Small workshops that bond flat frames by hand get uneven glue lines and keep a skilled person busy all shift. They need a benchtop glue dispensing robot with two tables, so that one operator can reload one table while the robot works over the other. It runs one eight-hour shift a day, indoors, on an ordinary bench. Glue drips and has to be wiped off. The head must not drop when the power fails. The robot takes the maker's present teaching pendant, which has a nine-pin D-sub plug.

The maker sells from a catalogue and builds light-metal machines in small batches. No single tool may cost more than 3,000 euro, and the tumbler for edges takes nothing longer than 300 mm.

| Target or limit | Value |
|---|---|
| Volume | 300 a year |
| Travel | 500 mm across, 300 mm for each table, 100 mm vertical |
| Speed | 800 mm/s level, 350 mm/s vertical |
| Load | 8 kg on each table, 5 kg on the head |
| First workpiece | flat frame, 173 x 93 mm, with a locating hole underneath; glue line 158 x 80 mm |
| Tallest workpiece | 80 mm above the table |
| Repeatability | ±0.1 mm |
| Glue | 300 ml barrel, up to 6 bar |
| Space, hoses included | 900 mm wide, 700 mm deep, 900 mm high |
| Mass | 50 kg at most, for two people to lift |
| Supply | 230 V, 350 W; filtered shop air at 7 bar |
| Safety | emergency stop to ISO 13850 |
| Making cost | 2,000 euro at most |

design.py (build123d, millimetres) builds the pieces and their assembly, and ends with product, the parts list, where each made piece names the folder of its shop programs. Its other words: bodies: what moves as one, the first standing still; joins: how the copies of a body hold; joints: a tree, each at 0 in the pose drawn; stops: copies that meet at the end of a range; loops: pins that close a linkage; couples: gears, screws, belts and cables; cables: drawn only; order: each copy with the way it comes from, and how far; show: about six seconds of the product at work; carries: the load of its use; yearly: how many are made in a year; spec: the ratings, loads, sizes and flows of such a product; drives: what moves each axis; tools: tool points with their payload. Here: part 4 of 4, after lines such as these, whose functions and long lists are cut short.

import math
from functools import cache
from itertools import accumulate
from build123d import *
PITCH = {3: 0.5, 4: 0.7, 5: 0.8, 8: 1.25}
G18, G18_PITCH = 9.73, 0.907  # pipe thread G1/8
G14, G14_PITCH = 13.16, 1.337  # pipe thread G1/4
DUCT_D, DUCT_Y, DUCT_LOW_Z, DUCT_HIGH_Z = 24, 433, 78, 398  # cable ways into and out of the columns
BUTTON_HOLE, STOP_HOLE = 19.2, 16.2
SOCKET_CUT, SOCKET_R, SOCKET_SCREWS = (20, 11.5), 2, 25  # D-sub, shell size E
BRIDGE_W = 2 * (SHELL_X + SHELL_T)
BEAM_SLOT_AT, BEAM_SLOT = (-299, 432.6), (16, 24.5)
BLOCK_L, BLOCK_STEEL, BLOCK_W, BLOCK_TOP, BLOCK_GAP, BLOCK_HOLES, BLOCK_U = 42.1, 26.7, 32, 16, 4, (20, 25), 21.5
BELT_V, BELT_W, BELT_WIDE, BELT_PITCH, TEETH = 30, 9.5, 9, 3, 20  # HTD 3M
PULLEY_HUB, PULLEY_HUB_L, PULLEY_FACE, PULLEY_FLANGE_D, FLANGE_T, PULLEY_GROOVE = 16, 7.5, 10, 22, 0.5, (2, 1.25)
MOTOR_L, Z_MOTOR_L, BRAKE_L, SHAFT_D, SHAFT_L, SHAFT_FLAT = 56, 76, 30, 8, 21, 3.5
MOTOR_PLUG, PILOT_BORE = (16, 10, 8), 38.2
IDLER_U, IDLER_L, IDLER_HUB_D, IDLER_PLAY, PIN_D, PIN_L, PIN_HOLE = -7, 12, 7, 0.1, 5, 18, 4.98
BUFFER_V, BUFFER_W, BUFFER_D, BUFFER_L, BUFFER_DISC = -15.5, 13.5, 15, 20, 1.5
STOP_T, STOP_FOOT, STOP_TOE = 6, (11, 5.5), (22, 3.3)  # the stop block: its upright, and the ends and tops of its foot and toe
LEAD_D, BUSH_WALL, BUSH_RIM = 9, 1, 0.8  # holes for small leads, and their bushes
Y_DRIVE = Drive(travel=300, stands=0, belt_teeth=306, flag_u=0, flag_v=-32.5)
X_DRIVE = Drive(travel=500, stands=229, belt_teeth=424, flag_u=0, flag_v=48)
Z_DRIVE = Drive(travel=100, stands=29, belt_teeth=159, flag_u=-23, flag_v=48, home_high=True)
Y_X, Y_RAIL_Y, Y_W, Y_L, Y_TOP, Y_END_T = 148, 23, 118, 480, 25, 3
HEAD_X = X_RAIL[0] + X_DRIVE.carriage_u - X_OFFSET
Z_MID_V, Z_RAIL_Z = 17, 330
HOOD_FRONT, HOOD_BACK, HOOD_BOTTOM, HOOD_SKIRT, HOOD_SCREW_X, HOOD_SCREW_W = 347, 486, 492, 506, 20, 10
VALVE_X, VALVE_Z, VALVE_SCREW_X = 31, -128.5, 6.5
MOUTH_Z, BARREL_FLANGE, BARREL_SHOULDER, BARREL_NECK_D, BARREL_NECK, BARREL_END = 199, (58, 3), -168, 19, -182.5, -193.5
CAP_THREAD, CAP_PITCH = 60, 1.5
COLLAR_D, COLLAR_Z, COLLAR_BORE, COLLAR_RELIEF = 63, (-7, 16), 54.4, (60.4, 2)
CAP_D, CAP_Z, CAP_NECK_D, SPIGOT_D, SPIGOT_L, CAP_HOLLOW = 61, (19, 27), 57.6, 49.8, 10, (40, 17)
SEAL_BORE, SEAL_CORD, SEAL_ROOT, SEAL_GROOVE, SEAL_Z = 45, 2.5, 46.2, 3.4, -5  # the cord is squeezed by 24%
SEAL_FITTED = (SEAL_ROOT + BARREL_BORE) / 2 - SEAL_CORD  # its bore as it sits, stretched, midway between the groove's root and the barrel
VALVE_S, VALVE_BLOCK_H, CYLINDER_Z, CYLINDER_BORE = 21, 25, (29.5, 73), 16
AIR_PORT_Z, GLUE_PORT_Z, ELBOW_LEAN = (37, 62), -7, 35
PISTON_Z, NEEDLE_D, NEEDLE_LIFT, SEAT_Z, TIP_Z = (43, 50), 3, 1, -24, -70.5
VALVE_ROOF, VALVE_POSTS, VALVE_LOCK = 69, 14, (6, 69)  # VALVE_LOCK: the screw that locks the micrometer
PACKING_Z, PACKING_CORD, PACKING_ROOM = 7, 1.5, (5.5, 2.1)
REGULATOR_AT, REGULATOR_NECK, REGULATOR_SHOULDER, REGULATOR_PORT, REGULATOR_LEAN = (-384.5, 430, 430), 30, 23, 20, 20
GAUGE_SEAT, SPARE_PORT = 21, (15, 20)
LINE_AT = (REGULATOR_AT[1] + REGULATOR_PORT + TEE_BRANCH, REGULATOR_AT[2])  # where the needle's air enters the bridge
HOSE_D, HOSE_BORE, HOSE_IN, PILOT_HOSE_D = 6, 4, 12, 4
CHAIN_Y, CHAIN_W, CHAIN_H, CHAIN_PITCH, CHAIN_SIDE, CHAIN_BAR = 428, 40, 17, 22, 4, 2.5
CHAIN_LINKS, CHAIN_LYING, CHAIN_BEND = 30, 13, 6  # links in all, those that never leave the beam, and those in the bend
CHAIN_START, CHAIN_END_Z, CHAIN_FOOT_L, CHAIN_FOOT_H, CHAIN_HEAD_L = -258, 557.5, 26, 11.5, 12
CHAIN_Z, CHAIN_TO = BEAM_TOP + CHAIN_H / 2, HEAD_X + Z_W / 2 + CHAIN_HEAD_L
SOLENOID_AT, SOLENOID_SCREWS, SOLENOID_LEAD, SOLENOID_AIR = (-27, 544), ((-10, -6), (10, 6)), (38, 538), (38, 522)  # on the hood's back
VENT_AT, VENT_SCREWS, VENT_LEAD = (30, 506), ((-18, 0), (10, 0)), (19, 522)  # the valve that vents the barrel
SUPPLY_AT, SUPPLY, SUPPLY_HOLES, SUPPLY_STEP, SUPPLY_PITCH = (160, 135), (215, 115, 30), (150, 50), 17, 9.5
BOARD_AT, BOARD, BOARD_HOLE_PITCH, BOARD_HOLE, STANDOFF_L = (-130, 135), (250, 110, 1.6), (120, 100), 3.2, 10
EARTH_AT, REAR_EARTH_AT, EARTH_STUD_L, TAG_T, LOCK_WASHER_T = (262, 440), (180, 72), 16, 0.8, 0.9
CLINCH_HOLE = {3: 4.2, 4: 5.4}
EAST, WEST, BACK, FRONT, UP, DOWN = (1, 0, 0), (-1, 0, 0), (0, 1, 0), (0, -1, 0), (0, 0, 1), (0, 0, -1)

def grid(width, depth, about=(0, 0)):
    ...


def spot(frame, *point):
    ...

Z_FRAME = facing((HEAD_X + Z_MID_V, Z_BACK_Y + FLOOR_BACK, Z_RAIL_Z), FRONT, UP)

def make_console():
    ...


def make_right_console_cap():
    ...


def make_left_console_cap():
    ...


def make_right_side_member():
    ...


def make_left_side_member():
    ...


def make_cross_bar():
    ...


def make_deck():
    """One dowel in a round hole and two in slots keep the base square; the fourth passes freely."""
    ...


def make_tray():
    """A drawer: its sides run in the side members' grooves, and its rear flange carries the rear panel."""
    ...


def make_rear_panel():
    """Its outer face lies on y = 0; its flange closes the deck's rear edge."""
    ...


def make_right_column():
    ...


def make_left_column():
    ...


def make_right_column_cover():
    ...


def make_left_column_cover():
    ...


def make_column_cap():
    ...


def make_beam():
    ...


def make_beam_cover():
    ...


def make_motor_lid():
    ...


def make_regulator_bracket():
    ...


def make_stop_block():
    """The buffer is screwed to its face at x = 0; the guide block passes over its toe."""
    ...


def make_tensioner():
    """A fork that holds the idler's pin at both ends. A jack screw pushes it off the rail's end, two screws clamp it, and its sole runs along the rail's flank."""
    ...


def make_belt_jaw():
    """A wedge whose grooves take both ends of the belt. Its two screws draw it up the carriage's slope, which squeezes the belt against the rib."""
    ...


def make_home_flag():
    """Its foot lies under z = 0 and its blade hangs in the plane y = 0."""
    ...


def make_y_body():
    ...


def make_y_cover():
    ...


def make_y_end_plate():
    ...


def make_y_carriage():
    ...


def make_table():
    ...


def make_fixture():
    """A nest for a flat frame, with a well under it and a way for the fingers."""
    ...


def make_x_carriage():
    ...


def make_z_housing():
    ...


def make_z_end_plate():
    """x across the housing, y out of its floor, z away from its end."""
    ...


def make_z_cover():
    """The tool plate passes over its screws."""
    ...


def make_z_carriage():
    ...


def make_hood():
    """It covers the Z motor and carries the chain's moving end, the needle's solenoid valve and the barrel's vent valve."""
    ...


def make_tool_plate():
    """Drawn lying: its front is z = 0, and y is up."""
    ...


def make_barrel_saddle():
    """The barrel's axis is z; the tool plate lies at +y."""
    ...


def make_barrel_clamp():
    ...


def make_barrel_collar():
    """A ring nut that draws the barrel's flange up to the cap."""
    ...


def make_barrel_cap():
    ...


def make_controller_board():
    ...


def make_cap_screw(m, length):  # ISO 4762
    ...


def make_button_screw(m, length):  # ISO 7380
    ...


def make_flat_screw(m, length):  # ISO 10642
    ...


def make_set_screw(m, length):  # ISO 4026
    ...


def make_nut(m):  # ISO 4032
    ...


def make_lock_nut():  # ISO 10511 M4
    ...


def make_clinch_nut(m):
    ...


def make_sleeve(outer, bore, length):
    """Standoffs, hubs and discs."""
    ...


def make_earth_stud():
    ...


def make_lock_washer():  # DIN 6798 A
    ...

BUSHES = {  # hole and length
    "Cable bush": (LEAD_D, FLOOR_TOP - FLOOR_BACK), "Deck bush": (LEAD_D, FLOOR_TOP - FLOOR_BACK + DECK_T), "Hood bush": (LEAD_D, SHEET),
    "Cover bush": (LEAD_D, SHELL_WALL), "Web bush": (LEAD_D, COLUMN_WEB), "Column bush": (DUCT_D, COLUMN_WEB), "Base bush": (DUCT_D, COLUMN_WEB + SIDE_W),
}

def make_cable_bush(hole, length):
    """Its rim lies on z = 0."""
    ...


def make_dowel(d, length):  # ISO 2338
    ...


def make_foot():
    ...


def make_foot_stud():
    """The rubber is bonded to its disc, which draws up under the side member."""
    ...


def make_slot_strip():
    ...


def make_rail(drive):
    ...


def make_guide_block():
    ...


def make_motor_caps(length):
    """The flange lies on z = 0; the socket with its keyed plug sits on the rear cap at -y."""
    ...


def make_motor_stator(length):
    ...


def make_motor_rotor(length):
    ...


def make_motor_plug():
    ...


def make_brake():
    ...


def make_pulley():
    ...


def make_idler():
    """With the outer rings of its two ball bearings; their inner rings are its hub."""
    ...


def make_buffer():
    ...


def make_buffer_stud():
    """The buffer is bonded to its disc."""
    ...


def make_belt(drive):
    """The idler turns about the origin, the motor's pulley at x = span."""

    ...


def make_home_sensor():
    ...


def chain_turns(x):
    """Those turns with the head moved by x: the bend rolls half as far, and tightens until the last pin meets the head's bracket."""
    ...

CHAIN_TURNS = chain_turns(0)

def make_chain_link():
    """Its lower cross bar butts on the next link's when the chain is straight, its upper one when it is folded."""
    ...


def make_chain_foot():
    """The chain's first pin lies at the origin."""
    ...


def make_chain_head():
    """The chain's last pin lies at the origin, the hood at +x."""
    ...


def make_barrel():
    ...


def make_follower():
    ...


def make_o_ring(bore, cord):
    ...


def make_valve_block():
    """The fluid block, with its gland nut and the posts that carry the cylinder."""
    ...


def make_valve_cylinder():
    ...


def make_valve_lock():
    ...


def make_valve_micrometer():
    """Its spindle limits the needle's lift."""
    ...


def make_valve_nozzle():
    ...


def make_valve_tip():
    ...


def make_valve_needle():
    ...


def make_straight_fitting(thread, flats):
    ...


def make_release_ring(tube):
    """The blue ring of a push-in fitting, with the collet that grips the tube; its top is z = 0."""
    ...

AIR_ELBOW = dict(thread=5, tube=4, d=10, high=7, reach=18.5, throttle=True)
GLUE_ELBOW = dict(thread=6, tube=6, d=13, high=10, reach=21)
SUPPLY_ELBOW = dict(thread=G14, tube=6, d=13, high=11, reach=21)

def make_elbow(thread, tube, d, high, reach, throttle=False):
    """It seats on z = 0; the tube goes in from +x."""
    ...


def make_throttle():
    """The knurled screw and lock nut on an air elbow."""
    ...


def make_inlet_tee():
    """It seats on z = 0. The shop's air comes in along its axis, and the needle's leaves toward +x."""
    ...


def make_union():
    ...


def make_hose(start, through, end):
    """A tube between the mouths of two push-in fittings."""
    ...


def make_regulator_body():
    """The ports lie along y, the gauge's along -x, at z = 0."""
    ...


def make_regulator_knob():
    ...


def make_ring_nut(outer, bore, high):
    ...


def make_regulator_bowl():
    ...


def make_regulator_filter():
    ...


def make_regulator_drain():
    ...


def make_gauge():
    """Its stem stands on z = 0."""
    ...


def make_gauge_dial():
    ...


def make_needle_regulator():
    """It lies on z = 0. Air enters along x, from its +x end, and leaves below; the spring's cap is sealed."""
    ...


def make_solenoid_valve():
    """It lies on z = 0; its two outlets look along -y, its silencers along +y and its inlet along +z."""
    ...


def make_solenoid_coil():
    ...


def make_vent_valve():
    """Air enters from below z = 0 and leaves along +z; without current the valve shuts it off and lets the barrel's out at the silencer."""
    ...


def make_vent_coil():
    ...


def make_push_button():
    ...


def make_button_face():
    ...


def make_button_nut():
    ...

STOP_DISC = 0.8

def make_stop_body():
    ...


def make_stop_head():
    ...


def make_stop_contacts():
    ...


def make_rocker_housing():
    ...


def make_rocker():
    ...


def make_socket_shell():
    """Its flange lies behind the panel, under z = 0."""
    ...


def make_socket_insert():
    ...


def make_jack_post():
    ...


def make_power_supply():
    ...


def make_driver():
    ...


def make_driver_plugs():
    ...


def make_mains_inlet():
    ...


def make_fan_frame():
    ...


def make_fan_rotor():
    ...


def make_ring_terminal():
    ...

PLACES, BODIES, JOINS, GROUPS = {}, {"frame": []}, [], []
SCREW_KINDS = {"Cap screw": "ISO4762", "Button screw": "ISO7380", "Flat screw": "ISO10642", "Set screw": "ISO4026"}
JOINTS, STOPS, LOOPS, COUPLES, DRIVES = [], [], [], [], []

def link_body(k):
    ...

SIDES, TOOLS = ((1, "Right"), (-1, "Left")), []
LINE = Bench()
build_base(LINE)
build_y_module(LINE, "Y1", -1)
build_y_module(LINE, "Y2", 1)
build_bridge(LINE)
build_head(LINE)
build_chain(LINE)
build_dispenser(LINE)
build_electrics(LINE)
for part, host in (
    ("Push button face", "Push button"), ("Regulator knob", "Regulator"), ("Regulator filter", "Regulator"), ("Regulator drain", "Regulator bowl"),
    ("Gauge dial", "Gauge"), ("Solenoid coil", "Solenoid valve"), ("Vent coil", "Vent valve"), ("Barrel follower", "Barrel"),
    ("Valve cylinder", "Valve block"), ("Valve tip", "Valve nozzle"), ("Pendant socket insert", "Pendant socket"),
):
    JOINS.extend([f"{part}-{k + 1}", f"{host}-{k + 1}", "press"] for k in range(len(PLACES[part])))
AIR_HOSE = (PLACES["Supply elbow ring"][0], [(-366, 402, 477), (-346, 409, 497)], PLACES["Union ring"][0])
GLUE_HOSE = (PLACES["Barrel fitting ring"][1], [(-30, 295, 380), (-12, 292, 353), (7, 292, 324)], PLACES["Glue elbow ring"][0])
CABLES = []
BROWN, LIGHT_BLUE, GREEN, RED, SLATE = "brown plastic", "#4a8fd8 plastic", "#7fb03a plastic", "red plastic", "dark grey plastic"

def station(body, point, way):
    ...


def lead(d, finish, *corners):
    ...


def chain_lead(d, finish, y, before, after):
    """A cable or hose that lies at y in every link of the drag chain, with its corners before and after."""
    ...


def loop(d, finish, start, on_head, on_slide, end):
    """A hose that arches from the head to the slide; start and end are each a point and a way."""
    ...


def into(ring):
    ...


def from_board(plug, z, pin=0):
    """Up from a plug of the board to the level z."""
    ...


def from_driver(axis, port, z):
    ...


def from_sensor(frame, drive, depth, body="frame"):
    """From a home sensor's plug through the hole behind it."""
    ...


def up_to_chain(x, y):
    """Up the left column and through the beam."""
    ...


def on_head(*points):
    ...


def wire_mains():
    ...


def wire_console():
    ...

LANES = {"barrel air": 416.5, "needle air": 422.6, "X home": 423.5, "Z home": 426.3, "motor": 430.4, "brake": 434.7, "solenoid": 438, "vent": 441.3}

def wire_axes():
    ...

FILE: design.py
def wire_head():
    y, sensor = LANES["Z home"], from_sensor(Z_FRAME, Z_DRIVE, 22, "head")
    before = *from_board("Z home", DUCT_LOW_Z), (-277, 180, DUCT_LOW_Z), *up_to_chain(-277, y)
    chain_lead(2.5, SLATE, y, before, on_head((24, y, CHAIN_END_Z), (24, y, sensor[-1][2])) + sensor[::-1])
    y, motor_z = LANES["motor"], Z_RAIL_Z + Z_DRIVE.motor_u
    before = *from_driver("Z", "motor", DUCT_LOW_Z), (-183, 330, DUCT_LOW_Z), (-258, 360, DUCT_LOW_Z), *up_to_chain(-258, y)
    chain_lead(5, SLATE, y, before, on_head((19, y, CHAIN_END_Z), (19, 437, motor_z + MOTOR_PLUG[0] / 2)))
    for side, d, colour in ((-1, 1.2, RED), (1, 1.2, LIGHT_BLUE), (0, 3, SLATE)):  # each coil's two cores, and their sheath, which is stripped at both ends
        off = side * 0.6
        coils = {
            "brake": [(33 + off, 437 + off, motor_z), (33 + off, 461 + off, motor_z), (15.2, 461 + off, motor_z)],
            "solenoid": [(SOLENOID_LEAD[0] + off, y, SOLENOID_LEAD[1]) for y in (441 + off, 470, HOOD_BACK + 2)],
            "vent": [(x + off, y, VENT_LEAD[1]) for x, y in ((28, 450 + off), (VENT_LEAD[0], 466 + off), (VENT_LEAD[0], HOOD_BACK + 2))],
        }
        for k, (coil, way) in enumerate(coils.items()):
            y, lane, stripped = LANES[coil] + off, 5 * k - 250 + off, int(side == 0)
            before = *from_board(coil, DUCT_LOW_Z, side * 1.25)[stripped:], (lane, 240 + off, DUCT_LOW_Z), *up_to_chain(lane, y)
            chain_lead(d, colour, y, before, on_head((way[0][0], y, CHAIN_END_Z), *way[:len(way) - stripped]))


def pipe_head():
    """The barrel's air comes from the regulator's outlet through the vent valve; the needle's comes from the tee ahead of it, through a preset regulator of its own."""
    y, (x, z) = LANES["barrel air"], VENT_AT
    chain_lead(HOSE_D, "clear", y, [tuple(PLACES["Union ring"][1].position), (-283, y, CHAIN_Z - 1)], on_head((x, y, CHAIN_END_Z), (x, y, z), (x, HOOD_BACK, z)))
    start = (HEAD_X + x - 8, HOOD_BACK + 18, z), BACK
    loop(HOSE_D, "clear", start, [(-28, 540, 520), (-75, 525, 572), (-120, 455, 614), (-133, 410, 672)], [(-116, 375, 705), (-80, 330, 718), (-47, 303, 688)], into(PLACES["Barrel fitting ring"][0]))
    y, (x, z), (valve_x, valve_z), slot, behind = LANES["needle air"], SOLENOID_AIR, SOLENOID_AT, BEAM_SLOT_AT[0], HOOD_BACK + 34
    tee, preset = PLACES["Air inlet branch"][0], PLACES["Needle regulator"][0]
    lead(PILOT_HOSE_D, "clear", spot(tee, 0, 0, 0), spot(tee, 0, 0, 21), spot(preset, 40, 0, 7), spot(preset, 15, 0, 7))
    before = (-BRIDGE_W / 2, *LINE_AT), (slot, *LINE_AT), (slot, y, LINE_AT[1] + 16), (slot, y, CHAIN_Z)
    chain_lead(PILOT_HOSE_D, "clear", y, before, on_head((x, y, CHAIN_END_Z), (x, y, z), (x, behind, z), (valve_x, behind, valve_z), (valve_x, HOOD_BACK + 18, valve_z)))
    arch = [(-120, 460, 607), (-139, 420, 655), (-128, 390, 692)], [(-87, 360, 708), (-39, 335, 686), (3, 318, 637), (29, 306, 571), (34, 300, 507), (28, 298, 441)]
    loop(10, "black plastic", ((-88, 482, 584), (-0.7, -0.45, 0.55)), *arch, ((22.5, 297, 418), (-0.25, 0, -0.97)))  # the sleeve round the valve's two hoses
    tails = [(22, 295, 418), (14.5, 293, 398), (13, 290, 368)], [(24, 299, 418), (15, 299, 385)]
    CABLES.append({"d": 7, "finish": "black plastic", "through": [station("slide", point, (-0.35, -0.1, -0.93)) for point in tails[0][:2]]})  # its end runs on round one of them
    for side, ring, tail in zip((-1, 1), PLACES["Air elbow ring"], tails):
        inside = [[(a, b + side * 2.2, c) for a, b, c in part] for part in ([(-88, 482, 584)] + arch[0], arch[1])]
        loop(PILOT_HOSE_D, "clear", ((HEAD_X + valve_x + side * 5.5, HOOD_BACK + 7.5, valve_z + 15), UP), inside[0], inside[1] + tail, into(ring))


wire_mains()
wire_console()
wire_axes()
wire_head()
pipe_head()




def traverse(start, end, seconds, **others):
    """X moves by a link's length a step, and the chain's links straighten as they leave its bend; others go from a first value to a last."""
    count = math.ceil(abs(end - start) / CHAIN_PITCH)
    places = [start + (end - start) * k / count for k in range(count + 1)]
    turns, steps = [chain_turns(x) for x in places], []
    for k in range(1, count + 1):
        move = {name: first + (last - first) * k / count for name, (first, last) in {"X": (start, end), **others}.items()}
        move |= {link_body(n): turns[k][n] - CHAIN_TURNS[n] for n in range(CHAIN_LYING, CHAIN_LINKS) if min(turns[k - 1][n], turns[k][n]) < 180 / CHAIN_BEND - 1}
        steps.append({"move": move, "seconds": seconds / count, "steady": True})
    return steps


BEAD_X, BEAD_Y, BEAD_Z = [k * Y_X + i * 79 - HEAD_X - VALVE_X for k in (-1, 1) for i in (-1, 1)], (201, 281), -24.5  # the tip runs 0.5 over the fixture's rim
SHOW = [
    *traverse(0, BEAD_X[0], 0.8, Y1=(0, BEAD_Y[0])),
    {"move": {"Z": BEAD_Z}, "seconds": 0.3},
    {"move": {"needle": NEEDLE_LIFT}, "seconds": 0.1},
    *traverse(BEAD_X[0], BEAD_X[1], 0.6),
    {"move": {"Y1": BEAD_Y[1]}, "seconds": 0.3, "steady": True},
    *traverse(BEAD_X[1], BEAD_X[0], 0.6, Y2=(0, BEAD_Y[0])),
    {"move": {"Y1": BEAD_Y[0]}, "seconds": 0.3, "steady": True},
    {"move": {"needle": 0}, "seconds": 0.1},
    {"move": {"Z": 50}, "seconds": 0.3},
    *traverse(BEAD_X[0], BEAD_X[2], 0.7, Y1=(BEAD_Y[0], 0)),
    {"move": {"Z": BEAD_Z}, "seconds": 0.3},
    {"move": {"needle": NEEDLE_LIFT}, "seconds": 0.1},
    *traverse(BEAD_X[2], BEAD_X[3], 0.6),
    {"move": {"Y2": BEAD_Y[1]}, "seconds": 0.3, "steady": True},
    {"move": {"needle": 0}, "seconds": 0.1},
    {"move": {"Z": 0}, "seconds": 0.2},
    *traverse(BEAD_X[3], 0, 0.7, Y2=(BEAD_Y[1], 0)),
]


# The pieces

EXTRUDED, PLATE, STEEL = "aluminium 6063-T6", "aluminium 6061-T6", "steel DC01"
BLACK, BLUE, GREY = "black plastic", "#1747b5 plastic", "#b4b6b8 paint"


def made(material, finish, *names, **words):
    return {name: {"folder": name.lower().replace(" ", "_"), "material": material, "finish": finish, **words} for name in names}


def bought(name, material, finish, grams, **words):
    return {"bought": name, "material": material, "finish": finish, "grams": grams, **words}


def thread(male, d, start, end, pitch=None):
    return {"male": male, "d": d, "pitch": pitch or PITCH[d], "from": list(start), "to": list(end)}


def bolt(d, z0, z1, pitch=None):
    return [thread(True, d, (0, 0, z0), (0, 0, z1), pitch)]


def nuts(d, z0, z1, pitch=None, places=((0, 0),)):
    return [thread(False, d, (x, y, z0), (x, y, z1), pitch) for x, y in places]


def guide_and_belt(kind, drive):
    guide = f"profile rail with two carriages, miniature 15, standard, {drive.rail_l} long, 4.61 kN each"
    belt = f"timing belt HTD 3M, 9 wide, polyurethane with steel cords, open-ended, {drive.belt_teeth * BELT_PITCH} long, {drive.belt_teeth} teeth, 290 N"
    return {
        f"{kind} rail": bought(guide, "bearing steel", "ground steel", round(1.06 * drive.rail_l)),
        f"{kind} guide block": bought(guide, "bearing steel", "ground steel", 59, threads=nuts(3, BLOCK_TOP, BLOCK_TOP - 4, places=grid(*BLOCK_HOLES))),
        f"{kind} belt": bought(belt, "TPU", "black rubber", round(0.07 * drive.belt_teeth), flexible=True),
    }


def stepper(size, name, stator, rotor):
    return {
        f"{size} stator": bought(name, "laminated steel", "black paint", stator),
        f"{size} rotor": bought(name, "steel", "ground steel", rotor),
        f"{size} caps": bought(name, "die-cast aluminium", "aluminium", 106),
        f"{size} plug": bought(name, "PA6", "white plastic", 2),
    }


def bush(hole, length):
    grams = 0.0036 * hole * BUSH_WALL * (length + 2 * BUSH_RIM)
    return bought(f"cable bush for a {hole} mm hole, bore {hole - 2 * BUSH_WALL}, {length:g} long", "PA6", BLACK, round(grams, 1))


def fitting(piece, name, material, finish, grams, threads, rings=("ring",)):
    return {piece: bought(name, material, finish, grams, threads=threads), **{f"{piece} {ring}": bought(name, "acetal (POM)", BLUE, 0.5) for ring in rings}}


Z_MOTOR = "NEMA stepper motor 23, 56 x 76, D shaft 8, 1.9 N m, 4 A, 1.8 mH, with spring brake 24 V 4 W, 2 N m"
VALVE = "needle dispensing valve with micrometer, double-acting air cylinder 16 mm, 4 to 7 bar"
REGULATOR = "air filter regulator G1/4 with gauge and bowl, relieving, 0.5 to 7 bar"
BUTTON = "stainless push button for a 19 mm hole, momentary, 1 NO, 24 V 2 A"
STOP = "emergency stop switch for a 16 mm hole, 30 mm mushroom, twist to release, 2 NC, 24 V 3 A"
ROCKER = "mains rocker switch, lit, 2-pole, 230 V 16 A, snap-in for a 28.7 x 22 cut-out"
SOCKET = "D-sub socket, 9 pins, shell size E, with jack posts"
CHAIN = f"drag chain 17 x 40, {CHAIN_LINKS} links of {CHAIN_PITCH}, least radius 38, with two end brackets"
SOLENOID = "solenoid valve 5/2, 24 V 3 W, 1.5 to 8 bar, with push-in ports and silencers"
VENT = "solenoid valve 3/2, normally closed and venting, 24 V 3 W, 0 to 8 bar, with push-in ports and silencer"
STEPPER_DRIVER = "stepper driver 20 to 50 V, 5.6 A peak, 6400 microsteps, with enable input, alarm output and keyed plugs"
IDLER = "toothed idler HTD 3M, 20 teeth, 9 mm belt, with two ball bearings, bore 5"
BUFFER = f"stop buffer, polyurethane 80 Shore A, {BUFFER_D} across and {BUFFER_L} long, with M4 stud"  # it takes 3 J in 8 mm, at 0.9 kN
THROTTLE_ELBOW = "swivel elbow fitting with throttle, M5 to 4 mm push-in, 10 bar"
FAN = "axial fan 60 x 60 x 25, 24 V 2 W, 38 m3/h"
FOOT = "machine foot, rubber, 30 across and 20 high, with M8 stud"
GLUE_BARREL = "dispensing barrel 300 ml with follower, G1/8 outlet, 7 bar"
UNION = "push-in union, 6 mm tube, 10 bar"

PIECES = {
    **made(EXTRUDED, "aluminium", "Console", "Right side member", "Left side member", "Right column", "Left column", "Right column cover", "Left column cover", "Beam", "Beam cover"),
    **made(EXTRUDED, "aluminium", "Y body", "Y cover", "Z housing"),
    **made(PLATE, "aluminium", "Right console cap", "Left console cap", "Cross bar", "Table", "Z end plate", "Tool plate", "Barrel saddle", "Barrel clamp"),
    **made(PLATE, "aluminium", "X carriage", "Y carriage", "Z carriage", "Belt jaw", "Tensioner", "Stop block"),
    **made(PLATE, "aluminium", "Barrel collar", threads=nuts(CAP_THREAD, COLLAR_Z[1], COLLAR_RELIEF[1], CAP_PITCH)),
    **made(PLATE, "aluminium", "Barrel cap", threads=bolt(CAP_THREAD, 0, COLLAR_Z[1], CAP_PITCH) + nuts(G18, CAP_Z[1], CAP_HOLLOW[1], G18_PITCH)),
    **made("aluminium 5052-H32", "aluminium", "Deck", "Y end plate", "Z cover", "Column cap", "Motor lid"),
    **made(STEEL, GREY, "Rear panel", "Hood"),
    **made("mild steel S235", "zinc steel", "Regulator bracket"),
    **made(STEEL, "zinc steel", "Tray", "Home flag"),
    **made("phenolic laminate", "#c4603a plastic", "Fixture"),
    **made("FR4", "green", "Controller board"),
    **{name: {"bought": f"{norm} {name.split()[-1]}", "finish": "stainless steel"} for name in PLACES for kind, norm in SCREW_KINDS.items() if name.startswith(kind)},
    "Nut M3": {"bought": "ISO4032 M3"},
    "Nut M4": {"bought": "ISO4032 M4"},
    "Lock nut M4": {"bought": "ISO10511 M4"},
    "Clinch nut M3": {"bought": "CLINCH M3"},
    "Clinch nut M4": {"bought": "CLINCH M4"},
    "Standoff": {"bought": "STANDOFF M3x10"},
    "Earth stud": {"bought": f"STUD M4x{EARTH_STUD_L}"},
    **{name: {"bought": f"ISO2338 {name.split()[-1]}"} for name in PLACES if name.startswith("Dowel")},
    "Idler pin": {"bought": f"ISO2338 {PIN_D}x{PIN_L}"},
    "Idler": bought(IDLER, "aluminium", "aluminium", 8),
    "Idler hub": bought(IDLER, "bearing steel", "ground steel", 2),
    "Cap seal": {"bought": f"ORING {SEAL_BORE}x{SEAL_CORD}", "material": "rubber FKM"},
    "Foot": bought(FOOT, "rubber", "black rubber", 13),
    "Foot stud": bought(FOOT, "steel", "zinc steel", 19, threads=bolt(8, 0, 20)),
    "Slot strip": bought("slot cover strip for a 5.5 mm slot", "PVC", BLACK, 8, flexible=True),
    "Buffer": bought(BUFFER, "TPU", "black rubber", 4),
    "Buffer stud": bought(BUFFER, "steel", "zinc steel", 3, threads=bolt(4, 0, -STOP_T)),
    **guide_and_belt("X", X_DRIVE),
    **guide_and_belt("Y", Y_DRIVE),
    **guide_and_belt("Z", Z_DRIVE),
    **stepper("Motor", "NEMA stepper motor 23, 56 x 56, D shaft 8, 1.2 N m, 4 A, 1.2 mH", 382, 210),
    **stepper("Z motor", Z_MOTOR, 622, 320),
    "Z motor brake": bought(Z_MOTOR, "steel", "black paint", 260),
    "Pulley": bought("timing pulley HTD 3M, 20 teeth, 9 mm belt, bore 8", "brass", "brass", 30,
                     threads=[thread(False, 3, *[(x * d / 2, y * d / 2, PULLEY_HUB_L / 2) for d in (PULLEY_HUB, SHAFT_D)]) for x, y, _ in (EAST, BACK)]),
    "Home sensor": bought("slotted photoelectric sensor, 5 mm slot, 24 V 15 mA, NPN, with plug", "PBT-GF30", BLACK, 3),
    "Chain link": bought(CHAIN, "PA6-GF30", BLACK, 7),
    "Chain foot": bought(CHAIN, "PA6-GF30", BLACK, 6),
    "Chain head": bought(CHAIN, "PA6-GF30", BLACK, 6),
    "Barrel": bought(GLUE_BARREL, "PP", "#e9ecef plastic", 62, threads=nuts(G18, BARREL_END, BARREL_NECK, G18_PITCH)),
    "Barrel follower": bought(GLUE_BARREL, "LDPE", "white plastic", 6),
    "Valve cylinder": bought(VALVE, "aluminium", "#1583b8 paint", 40,
                             threads=nuts(5, CYLINDER_Z[1], VALVE_ROOF, 0.5) + [thread(False, 5, (VALVE_S / 2, 0, z), (VALVE_S / 2 - 4, 0, z)) for z in AIR_PORT_Z]
                             + [thread(False, 3, *[(VALVE_LOCK[0], y - VALVE_S / 2, VALVE_LOCK[1]) for y in (0, 4)])]),
    "Valve lock": bought(VALVE, "steel", "blackened steel", 0.2, threads=bolt(3, 0, -4)),
    "Valve block": bought(VALVE, "stainless steel 303", "stainless steel", 75,
                          threads=nuts(8, -VALVE_BLOCK_H / 2, 2.2 - VALVE_BLOCK_H / 2, 0.5) + [thread(False, 6, *[(VALVE_S / 2 - x, 0, GLUE_PORT_Z) for x in (0, 6)], 1)]),
    "Valve micrometer": bought(VALVE, "stainless steel 303", "stainless steel", 38, threads=bolt(5, CYLINDER_Z[1], VALVE_ROOF, 0.5)),
    "Valve nozzle": bought(VALVE, "stainless steel 303", "stainless steel", 9, threads=bolt(8, -VALVE_BLOCK_H / 2, 2.2 - VALVE_BLOCK_H / 2, 0.5)),
    "Valve tip": bought(VALVE, "stainless steel 304", "stainless steel", 2),
    "Valve needle": bought(VALVE, "stainless steel 303", "ground steel", 14),
    "Valve packing": bought(VALVE, "rubber FKM", "black rubber", 0.1),
    **fitting("Air elbow", THROTTLE_ELBOW, "PBT-GF30", BLACK, 4, bolt(5, 0, -3.5)),
    "Air elbow throttle": bought(THROTTLE_ELBOW, "brass", "nickel", 1),
    **fitting("Glue elbow", "swivel elbow fitting, M6 to 6 mm push-in, 10 bar", "PP", BLUE, 6, bolt(6, 0, -3.5, 1)),
    **fitting("Supply elbow", "swivel elbow fitting, G1/4 to 6 mm push-in, 10 bar", "PBT-GF30", BLACK, 18, bolt(G14, 0, -3.5, G14_PITCH)),
    **fitting("Barrel fitting", "straight fitting, G1/8 to 6 mm push-in, 10 bar", "brass", "brass", 9, bolt(G18, 0, -6, G18_PITCH)),
    **fitting("Air inlet", "run tee fitting, G1/4 to 6 mm and 4 mm push-in, 10 bar", "brass", "nickel", 28, bolt(G14, 0, -6, G14_PITCH), ("ring", "branch")),  # for filtered air of 5 to 7 bar
    "Air hose": bought("air hose 6 x 4, 10 bar", "TPU", "clear", 2, flexible=True, tube=HOSE_D),
    "Glue hose": bought("fluid hose 6 x 4, 10 bar", "PTFE", "clear", 4, flexible=True, tube=HOSE_D),
    "Union": bought(UNION, "PBT-GF30", BLACK, 5),
    "Union ring": bought(UNION, "acetal (POM)", BLUE, 0.5),
    "Regulator": bought(REGULATOR, "aluminium A380", "black paint", 130,
                        threads=bolt(REGULATOR_NECK, REGULATOR_SHOULDER, 34, 1.5) + bolt(27, -22, -29, 1.5) + [thread(False, G18, (-GAUGE_SEAT, 0, 0), (8 - GAUGE_SEAT, 0, 0), G18_PITCH)]
                        + [thread(False, G14, *[(0, k * (REGULATOR_PORT - y), 0) for y in (0, 9)], G14_PITCH) for k in (-1, 1)]),
    "Regulator knob": bought(REGULATOR, "acetal (POM)", BLACK, 12),
    "Regulator nut": bought("panel ring nut M30 x 1.5", "acetal (POM)", "#a8202c plastic", 4, threads=nuts(REGULATOR_NECK, 0, 7, 1.5)),
    "Regulator bowl": bought(REGULATOR, "PC", "clear", 14, threads=nuts(27, -22, -31, 1.5)),
    "Regulator filter": bought(REGULATOR, "sintered bronze", "brass", 8),
    "Regulator drain": bought(REGULATOR, "brass", "nickel", 7),
    "Gauge": bought(REGULATOR, "steel", "black paint", 45, threads=bolt(G18, 0, -6, G18_PITCH)),
    "Gauge dial": bought(REGULATOR, "aluminium", "white paint", 2),
    "Needle regulator": bought("miniature air regulator, relieving, preset to 5 bar and sealed, inlet up to 10 bar, with 4 mm push-in ports", "aluminium", "black paint", 25),
    "Solenoid valve": bought(SOLENOID, "aluminium", "aluminium", 45),
    "Solenoid coil": bought(SOLENOID, "PA6", BLACK, 40),
    "Vent valve": bought(VENT, "aluminium", "aluminium", 35),
    "Vent coil": bought(VENT, "PA6", BLACK, 35),
    "Push button": bought(BUTTON, "stainless steel 304", "stainless steel", 22, threads=bolt(19, 0, -16, 1)),
    "Push button face": bought(BUTTON, "stainless steel 304", "stainless steel", 4),
    "Push button nut": bought("panel nut M19 x 1", "brass", "nickel", 3, threads=nuts(19, 0, 3, 1)),
    "Stop button": bought(STOP, "PA6", BLACK, 5, threads=bolt(16, 0, -9.5, 1)),
    "Stop button head": bought(STOP, "PC", "#c8202e plastic", 8),
    "Stop button contacts": bought(STOP, "PA6", BLACK, 9),
    "Stop button nut": bought("panel ring nut M16 x 1", "PA6", BLACK, 1, threads=nuts(16, 0, 4, 1)),
    "Stop button disc": bought("emergency stop legend disc 40 x 16", "PVC", "#e8c020 plastic", 1),
    "Mains switch": bought(ROCKER, "PA6", BLACK, 10),
    "Mains switch rocker": bought(ROCKER, "PC", "#b8161e plastic", 3),
    "Pendant socket": bought(SOCKET, "steel", "nickel", 4, threads=nuts(3, 0, -4, places=[(k * SOCKET_SCREWS / 2, 0) for k in (-1, 1)])),
    "Pendant socket insert": bought(SOCKET, "PBT-GF30", "#2a5ca8 plastic", 3),
    "Jack post": bought("D-sub jack post M3 x 6", "brass", "nickel", 1, threads=bolt(3, 0, -6)),
    "Power supply": bought("enclosed power supply 24 V 350 W, 14.6 A, 215 x 115 x 30", "aluminium", "aluminium", 760, threads=nuts(4, 0, 4.5, places=grid(*SUPPLY_HOLES))),
    "Stepper driver": bought(STEPPER_DRIVER, "aluminium", "black paint", 265),
    "Stepper driver plugs": bought(STEPPER_DRIVER, "PA6", "green plastic", 15),
    "Mains inlet": bought("IEC 60320 C14 inlet with line filter and fuse 4 A, 250 V", "PA6", BLACK, 48),
    "Fan frame": bought(FAN, "PBT-GF30", BLACK, 44),
    "Fan rotor": bought(FAN, "PBT-GF30", BLACK, 20),
    "Lock washer": bought("serrated lock washer M4, DIN 6798 A", "spring steel", "zinc steel", 0.2),
    **{name: bush(*size) for name, size in BUSHES.items()},
    "Ring terminal": bought("ring terminal M4, 1.5 mm2", "copper", "tin", 1),
}


def copies(name, piece):
    return [place * piece for place in PLACES[name]]


if __name__ == "__main__":
    assembly = Compound(children=[
        *copies("Cross bar", make_cross_bar()),  # Cross bar
        *copies("Right side member", make_right_side_member()),  # Right side member
        *copies("Left side member", make_left_side_member()),  # Left side member
        *copies("Console", make_console()),  # Console
        *copies("Right console cap", make_right_console_cap()),  # Right console cap
        *copies("Left console cap", make_left_console_cap()),  # Left console cap
        *copies("Deck", make_deck()),  # Deck
        *copies("Y body", make_y_body()),  # Y body
        *copies("Stop block", make_stop_block()),  # Stop block
        *copies("Tensioner", make_tensioner()),  # Tensioner
        *copies("Y carriage", make_y_carriage()),  # Y carriage
        *copies("Belt jaw", make_belt_jaw()),  # Belt jaw
        *copies("Home flag", make_home_flag()),  # Home flag
        *copies("Y cover", make_y_cover()),  # Y cover
        *copies("Y end plate", make_y_end_plate()),  # Y end plate
        *copies("Table", make_table()),  # Table
        *copies("Fixture", make_fixture()),  # Fixture
        *copies("Beam", make_beam()),  # Beam
        *copies("X carriage", make_x_carriage()),  # X carriage
        *copies("Motor lid", make_motor_lid()),  # Motor lid
        *copies("Right column", make_right_column()),  # Right column
        *copies("Left column", make_left_column()),  # Left column
        *copies("Right column cover", make_right_column_cover()),  # Right column cover
        *copies("Column cap", make_column_cap()),  # Column cap
        *copies("Left column cover", make_left_column_cover()),  # Left column cover
        *copies("Regulator bracket", make_regulator_bracket()),  # Regulator bracket
        *copies("Beam cover", make_beam_cover()),  # Beam cover
        *copies("Z housing", make_z_housing()),  # Z housing
        *copies("Z carriage", make_z_carriage()),  # Z carriage
        *copies("Z end plate", make_z_end_plate()),  # Z end plate
        *copies("Z cover", make_z_cover()),  # Z cover
        *copies("Hood", make_hood()),  # Hood
        *copies("Tool plate", make_tool_plate()),  # Tool plate
        *copies("Barrel saddle", make_barrel_saddle()),  # Barrel saddle
        *copies("Barrel cap", make_barrel_cap()),  # Barrel cap
        *copies("Barrel collar", make_barrel_collar()),  # Barrel collar
        *copies("Barrel clamp", make_barrel_clamp()),  # Barrel clamp
        *copies("Tray", make_tray()),  # Tray
        *copies("Controller board", make_controller_board()),  # Controller board
        *copies("Rear panel", make_rear_panel()),  # Rear panel
        *copies("Slot strip", make_slot_strip()),  # Slot strip
        *copies("Foot", make_foot()),  # Foot
        *copies("Foot stud", make_foot_stud()),  # Foot stud
        *copies("Push button", make_push_button()),  # Push button
        *copies("Push button face", make_button_face()),  # Push button face
        *copies("Push button nut", make_button_nut()),  # Push button nut
        *copies("Stop button disc", make_sleeve(40, STOP_HOLE, STOP_DISC)),  # Stop button disc
        *copies("Stop button", make_stop_body()),  # Stop button
        *copies("Stop button head", make_stop_head()),  # Stop button head
        *copies("Stop button nut", make_ring_nut(21, 16, 4)),  # Stop button nut
        *copies("Stop button contacts", make_stop_contacts()),  # Stop button contacts
        *copies("Mains switch", make_rocker_housing()),  # Mains switch
        *copies("Mains switch rocker", make_rocker()),  # Mains switch rocker
        *copies("Pendant socket", make_socket_shell()),  # Pendant socket
        *copies("Pendant socket insert", make_socket_insert()),  # Pendant socket insert
        *copies("Jack post", make_jack_post()),  # Jack post
        *copies("Lock washer", make_lock_washer()),  # Lock washer
        *copies("Ring terminal", make_ring_terminal()),  # Ring terminal
        *copies("Y rail", make_rail(Y_DRIVE)),  # Y rail
        *copies("Y guide block", make_guide_block()),  # Y guide block
        *copies("Deck bush", make_cable_bush(*BUSHES["Deck bush"])),  # Deck bush
        *copies("Home sensor", make_home_sensor()),  # Home sensor
        *copies("Buffer", make_buffer()),  # Buffer
        *copies("Buffer stud", make_buffer_stud()),  # Buffer stud
        *copies("Idler", make_idler()),  # Idler
        *copies("Idler hub", make_sleeve(IDLER_HUB_D, PIN_D, IDLER_L)),  # Idler hub
        *copies("Idler pin", make_dowel(PIN_D, PIN_L)),  # Idler pin
        *copies("Motor stator", make_motor_stator(MOTOR_L)),  # Motor stator
        *copies("Motor rotor", make_motor_rotor(MOTOR_L)),  # Motor rotor
        *copies("Motor caps", make_motor_caps(MOTOR_L)),  # Motor caps
        *copies("Motor plug", make_motor_plug()),  # Motor plug
        *copies("Pulley", make_pulley()),  # Pulley
        *copies("Y belt", make_belt(Y_DRIVE)),  # Y belt
        *copies("Dowel 4x8", make_dowel(4, 8)),  # Dowel 4x8
        *copies("Dowel 4x10", make_dowel(4, 10)),  # Dowel 4x10
        *copies("Dowel 4x20", make_dowel(4, 20)),  # Dowel 4x20
        *copies("Dowel 5x10", make_dowel(5, 10)),  # Dowel 5x10
        *copies("X rail", make_rail(X_DRIVE)),  # X rail
        *copies("X guide block", make_guide_block()),  # X guide block
        *copies("Cable bush", make_cable_bush(*BUSHES["Cable bush"])),  # Cable bush
        *copies("X belt", make_belt(X_DRIVE)),  # X belt
        *copies("Base bush", make_cable_bush(*BUSHES["Base bush"])),  # Base bush
        *copies("Column bush", make_cable_bush(*BUSHES["Column bush"])),  # Column bush
        *copies("Web bush", make_cable_bush(*BUSHES["Web bush"])),  # Web bush
        *copies("Cover bush", make_cable_bush(*BUSHES["Cover bush"])),  # Cover bush
        *copies("Nut M4", make_nut(4)),  # Nut M4
        *copies("Regulator", make_regulator_body()),  # Regulator
        *copies("Regulator knob", make_regulator_knob()),  # Regulator knob
        *copies("Regulator filter", make_regulator_filter()),  # Regulator filter
        *copies("Regulator bowl", make_regulator_bowl()),  # Regulator bowl
        *copies("Regulator drain", make_regulator_drain()),  # Regulator drain
        *copies("Gauge", make_gauge()),  # Gauge
        *copies("Gauge dial", make_gauge_dial()),  # Gauge dial

        *copies("Regulator nut", make_ring_nut(38, REGULATOR_NECK, 7)),  # Regulator nut
        *copies("Supply elbow", make_elbow(**SUPPLY_ELBOW)),  # Supply elbow
        *copies("Supply elbow ring", make_release_ring(6)),  # Supply elbow ring
        *copies("Air inlet", make_inlet_tee()),  # Air inlet
        *copies("Air inlet ring", make_release_ring(6)),  # Air inlet ring
        *copies("Air inlet branch", make_release_ring(4)),  # Air inlet branch
        *copies("Needle regulator", make_needle_regulator()),  # Needle regulator
        *copies("Z rail", make_rail(Z_DRIVE)),  # Z rail
        *copies("Z guide block", make_guide_block()),  # Z guide block
        *copies("Z motor stator", make_motor_stator(Z_MOTOR_L)),  # Z motor stator
        *copies("Z motor rotor", make_motor_rotor(Z_MOTOR_L)),  # Z motor rotor
        *copies("Z motor caps", make_motor_caps(Z_MOTOR_L)),  # Z motor caps
        *copies("Z motor plug", make_motor_plug()),  # Z motor plug
        *copies("Z motor brake", make_brake()),  # Z motor brake
        *copies("Z belt", make_belt(Z_DRIVE)),  # Z belt
        *copies("Clinch nut M3", make_clinch_nut(3)),  # Clinch nut M3
        *copies("Hood bush", make_cable_bush(*BUSHES["Hood bush"])),  # Hood bush
        *copies("Solenoid valve", make_solenoid_valve()),  # Solenoid valve
        *copies("Solenoid coil", make_solenoid_coil()),  # Solenoid coil
        *copies("Vent valve", make_vent_valve()),  # Vent valve
        *copies("Vent coil", make_vent_coil()),  # Vent coil
        *copies("Chain head", make_chain_head()),  # Chain head
        *copies("Chain foot", make_chain_foot()),  # Chain foot
        *copies("Chain link", make_chain_link()),  # Chain link
        *copies("Union", make_union()),  # Union
        *copies("Union ring", make_release_ring(6)),  # Union ring
        *copies("Air hose", make_hose(*AIR_HOSE)),  # Air hose
        *copies("Valve cylinder", make_valve_cylinder()),  # Valve cylinder
        *copies("Valve block", make_valve_block()),  # Valve block
        *copies("Valve micrometer", make_valve_micrometer()),  # Valve micrometer
        *copies("Valve nozzle", make_valve_nozzle()),  # Valve nozzle
        *copies("Valve tip", make_valve_tip()),  # Valve tip
        *copies("Valve needle", make_valve_needle()),  # Valve needle
        *copies("Valve lock", make_valve_lock()),  # Valve lock
        *copies("Valve packing", make_o_ring(NEEDLE_D, PACKING_CORD)),  # Valve packing
        *copies("Glue elbow", make_elbow(**GLUE_ELBOW)),  # Glue elbow
        *copies("Glue elbow ring", make_release_ring(6)),  # Glue elbow ring
        *copies("Air elbow", make_elbow(**AIR_ELBOW)),  # Air elbow
        *copies("Air elbow ring", make_release_ring(4)),  # Air elbow ring
        *copies("Air elbow throttle", make_throttle()),  # Air elbow throttle
        *copies("Cap seal", make_o_ring(SEAL_FITTED, SEAL_CORD)),  # Cap seal
        *copies("Barrel fitting", make_straight_fitting(G18, 12)),  # Barrel fitting
        *copies("Barrel fitting ring", make_release_ring(6)),  # Barrel fitting ring
        *copies("Barrel", make_barrel()),  # Barrel
        *copies("Barrel follower", make_follower()),  # Barrel follower
        *copies("Glue hose", make_hose(*GLUE_HOSE)),  # Glue hose
        *copies("Clinch nut M4", make_clinch_nut(4)),  # Clinch nut M4
        *copies("Standoff", make_sleeve(CLINCH_HOLE[3], 3, STANDOFF_L)),  # Standoff
        *copies("Power supply", make_power_supply()),  # Power supply
        *copies("Stepper driver", make_driver()),  # Stepper driver
        *copies("Stepper driver plugs", make_driver_plugs()),  # Stepper driver plugs
        *copies("Earth stud", make_earth_stud()),  # Earth stud
        *copies("Mains inlet", make_mains_inlet()),  # Mains inlet
        *copies("Nut M3", make_nut(3)),  # Nut M3
        *copies("Fan frame", make_fan_frame()),  # Fan frame
        *copies("Fan rotor", make_fan_rotor()),  # Fan rotor
        *copies("Lock nut M4", make_lock_nut()),  # Lock nut M4
        *copies("Button screw M3x6", make_button_screw(3, 6)),  # Button screw M3x6
        *copies("Button screw M3x8", make_button_screw(3, 8)),  # Button screw M3x8
        *copies("Button screw M4x5", make_button_screw(4, 5)),  # Button screw M4x5
        *copies("Button screw M4x8", make_button_screw(4, 8)),  # Button screw M4x8
        *copies("Button screw M4x10", make_button_screw(4, 10)),  # Button screw M4x10
        *copies("Button screw M4x12", make_button_screw(4, 12)),  # Button screw M4x12
        *copies("Button screw M4x35", make_button_screw(4, 35)),  # Button screw M4x35
        *copies("Button screw M5x12", make_button_screw(5, 12)),  # Button screw M5x12
        *copies("Button screw M5x20", make_button_screw(5, 20)),  # Button screw M5x20
        *copies("Cap screw M3x6", make_cap_screw(3, 6)),  # Cap screw M3x6
        *copies("Cap screw M3x10", make_cap_screw(3, 10)),  # Cap screw M3x10
        *copies("Cap screw M3x14", make_cap_screw(3, 14)),  # Cap screw M3x14
        *copies("Cap screw M3x20", make_cap_screw(3, 20)),  # Cap screw M3x20
        *copies("Cap screw M3x25", make_cap_screw(3, 25)),  # Cap screw M3x25
        *copies("Cap screw M4x10", make_cap_screw(4, 10)),  # Cap screw M4x10
        *copies("Cap screw M4x12", make_cap_screw(4, 12)),  # Cap screw M4x12
        *copies("Cap screw M4x16", make_cap_screw(4, 16)),  # Cap screw M4x16
        *copies("Cap screw M5x12", make_cap_screw(5, 12)),  # Cap screw M5x12
        *copies("Cap screw M5x16", make_cap_screw(5, 16)),  # Cap screw M5x16
        *copies("Cap screw M5x30", make_cap_screw(5, 30)),  # Cap screw M5x30
        *copies("Flat screw M3x8", make_flat_screw(3, 8)),  # Flat screw M3x8
        *copies("Flat screw M3x10", make_flat_screw(3, 10)),  # Flat screw M3x10
        *copies("Flat screw M4x8", make_flat_screw(4, 8)),  # Flat screw M4x8
        *copies("Flat screw M4x10", make_flat_screw(4, 10)),  # Flat screw M4x10
        *copies("Flat screw M4x16", make_flat_screw(4, 16)),  # Flat screw M4x16
        *copies("Set screw M3x4", make_set_screw(3, 4)),  # Set screw M3x4
        *copies("Set screw M3x16", make_set_screw(3, 16)),  # Set screw M3x16
    ])

product = {
    "name": "Benchtop glue dispensing robot with two tables",
    "yearly": 300,
    "pieces": PIECES,
    "bodies": BODIES,
    "joins": JOINS,
    "joints": JOINTS,
    "stops": STOPS,
    "loops": LOOPS,
    "couples": COUPLES,
    "drives": DRIVES,
    "tools": TOOLS,
    # Rails
    #   230 V, 2 A: inlet with filter and 4 A fuse -> both poles of the rocker -> power supply
    #   Earth: inlet -> stud on the drawer -> power supply, rear panel and deck -> console; bars, side members and Y bodies by their bare threads and dowels
    #   24 V, 14.6 A: power supply -> board "supply", fused there
    #   24 V for the drives, 10 A: 15 A fuse -> relays K1 and K2 in series, 16 A each, with a resistor that charges the drivers before K2 closes -> four drivers
    #   24 V for the coils, 0.5 A: from the drives' rail through a 1 A fuse -> brake, solenoid valve and vent valve
    #   5 V, 0.5 A and 3.3 V, 0.1 A: converters on the board -> step and enable inputs of the drivers, pendant, controller
    # Loads and inputs
    #   Y1 and Y2 motors, 4 A: drivers Y1 and Y2 (5.6 A), 4 x 0.75 mm2 inside the base
    #   X motor, 4 A: driver X, 4 x 0.75 mm2 up the right column
    #   Z motor, 4 A: driver Z, 4 x 0.75 mm2 up the left column and along the drag chain
    #   Z brake, 0.17 A, solenoid valve and vent valve, 0.13 A each: board "brake", "solenoid" and "vent", sheathed 2 x 0.25 mm2 beside the Z motor's cable
    #   The brake closes without the controller when a driver gives an alarm or the drives' rail sinks under 22.6 V; the drivers hold on for 28 ms more
    #   Home sensors, 15 mA each: board "X home" to "Z home", three cores each; there are no encoders
    #   Stop button: board "stop", four wires; each contact feeds one relay, which drops 0.2 s or more later, when the controller has ramped the axes down
    #   Buttons: board "start 1", "start 2", "homing" and "purge"; pendant socket: board "pendant", RS-232; fan, 0.08 A: board "fan"
    "cables": CABLES,
    "order": GROUPS + LINE.steps,
    "show": SHOW,
    "carries": [{"on": [f"Fixture-{k}"], "newtons": 80} for k in (1, 2)] + [{"on": ["Tool plate-1"], "newtons": 50}],
    "spec": {
        "grams": 45000,
        "volts": 230,
        "watts": 350,
        "flows": [{"of": "glue", "bar": 6, "in": list(spot(PLACES["Barrel"][0], 0, 0, BARREL_NECK + 3)), "out": list(spot(PLACES["Valve tip"][0], 0, 0, TIP_Z + 2)),
                   "open": {"needle": NEEDLE_LIFT}, "shut": {"needle": 0}, "bore": 0.6}],
    },
}
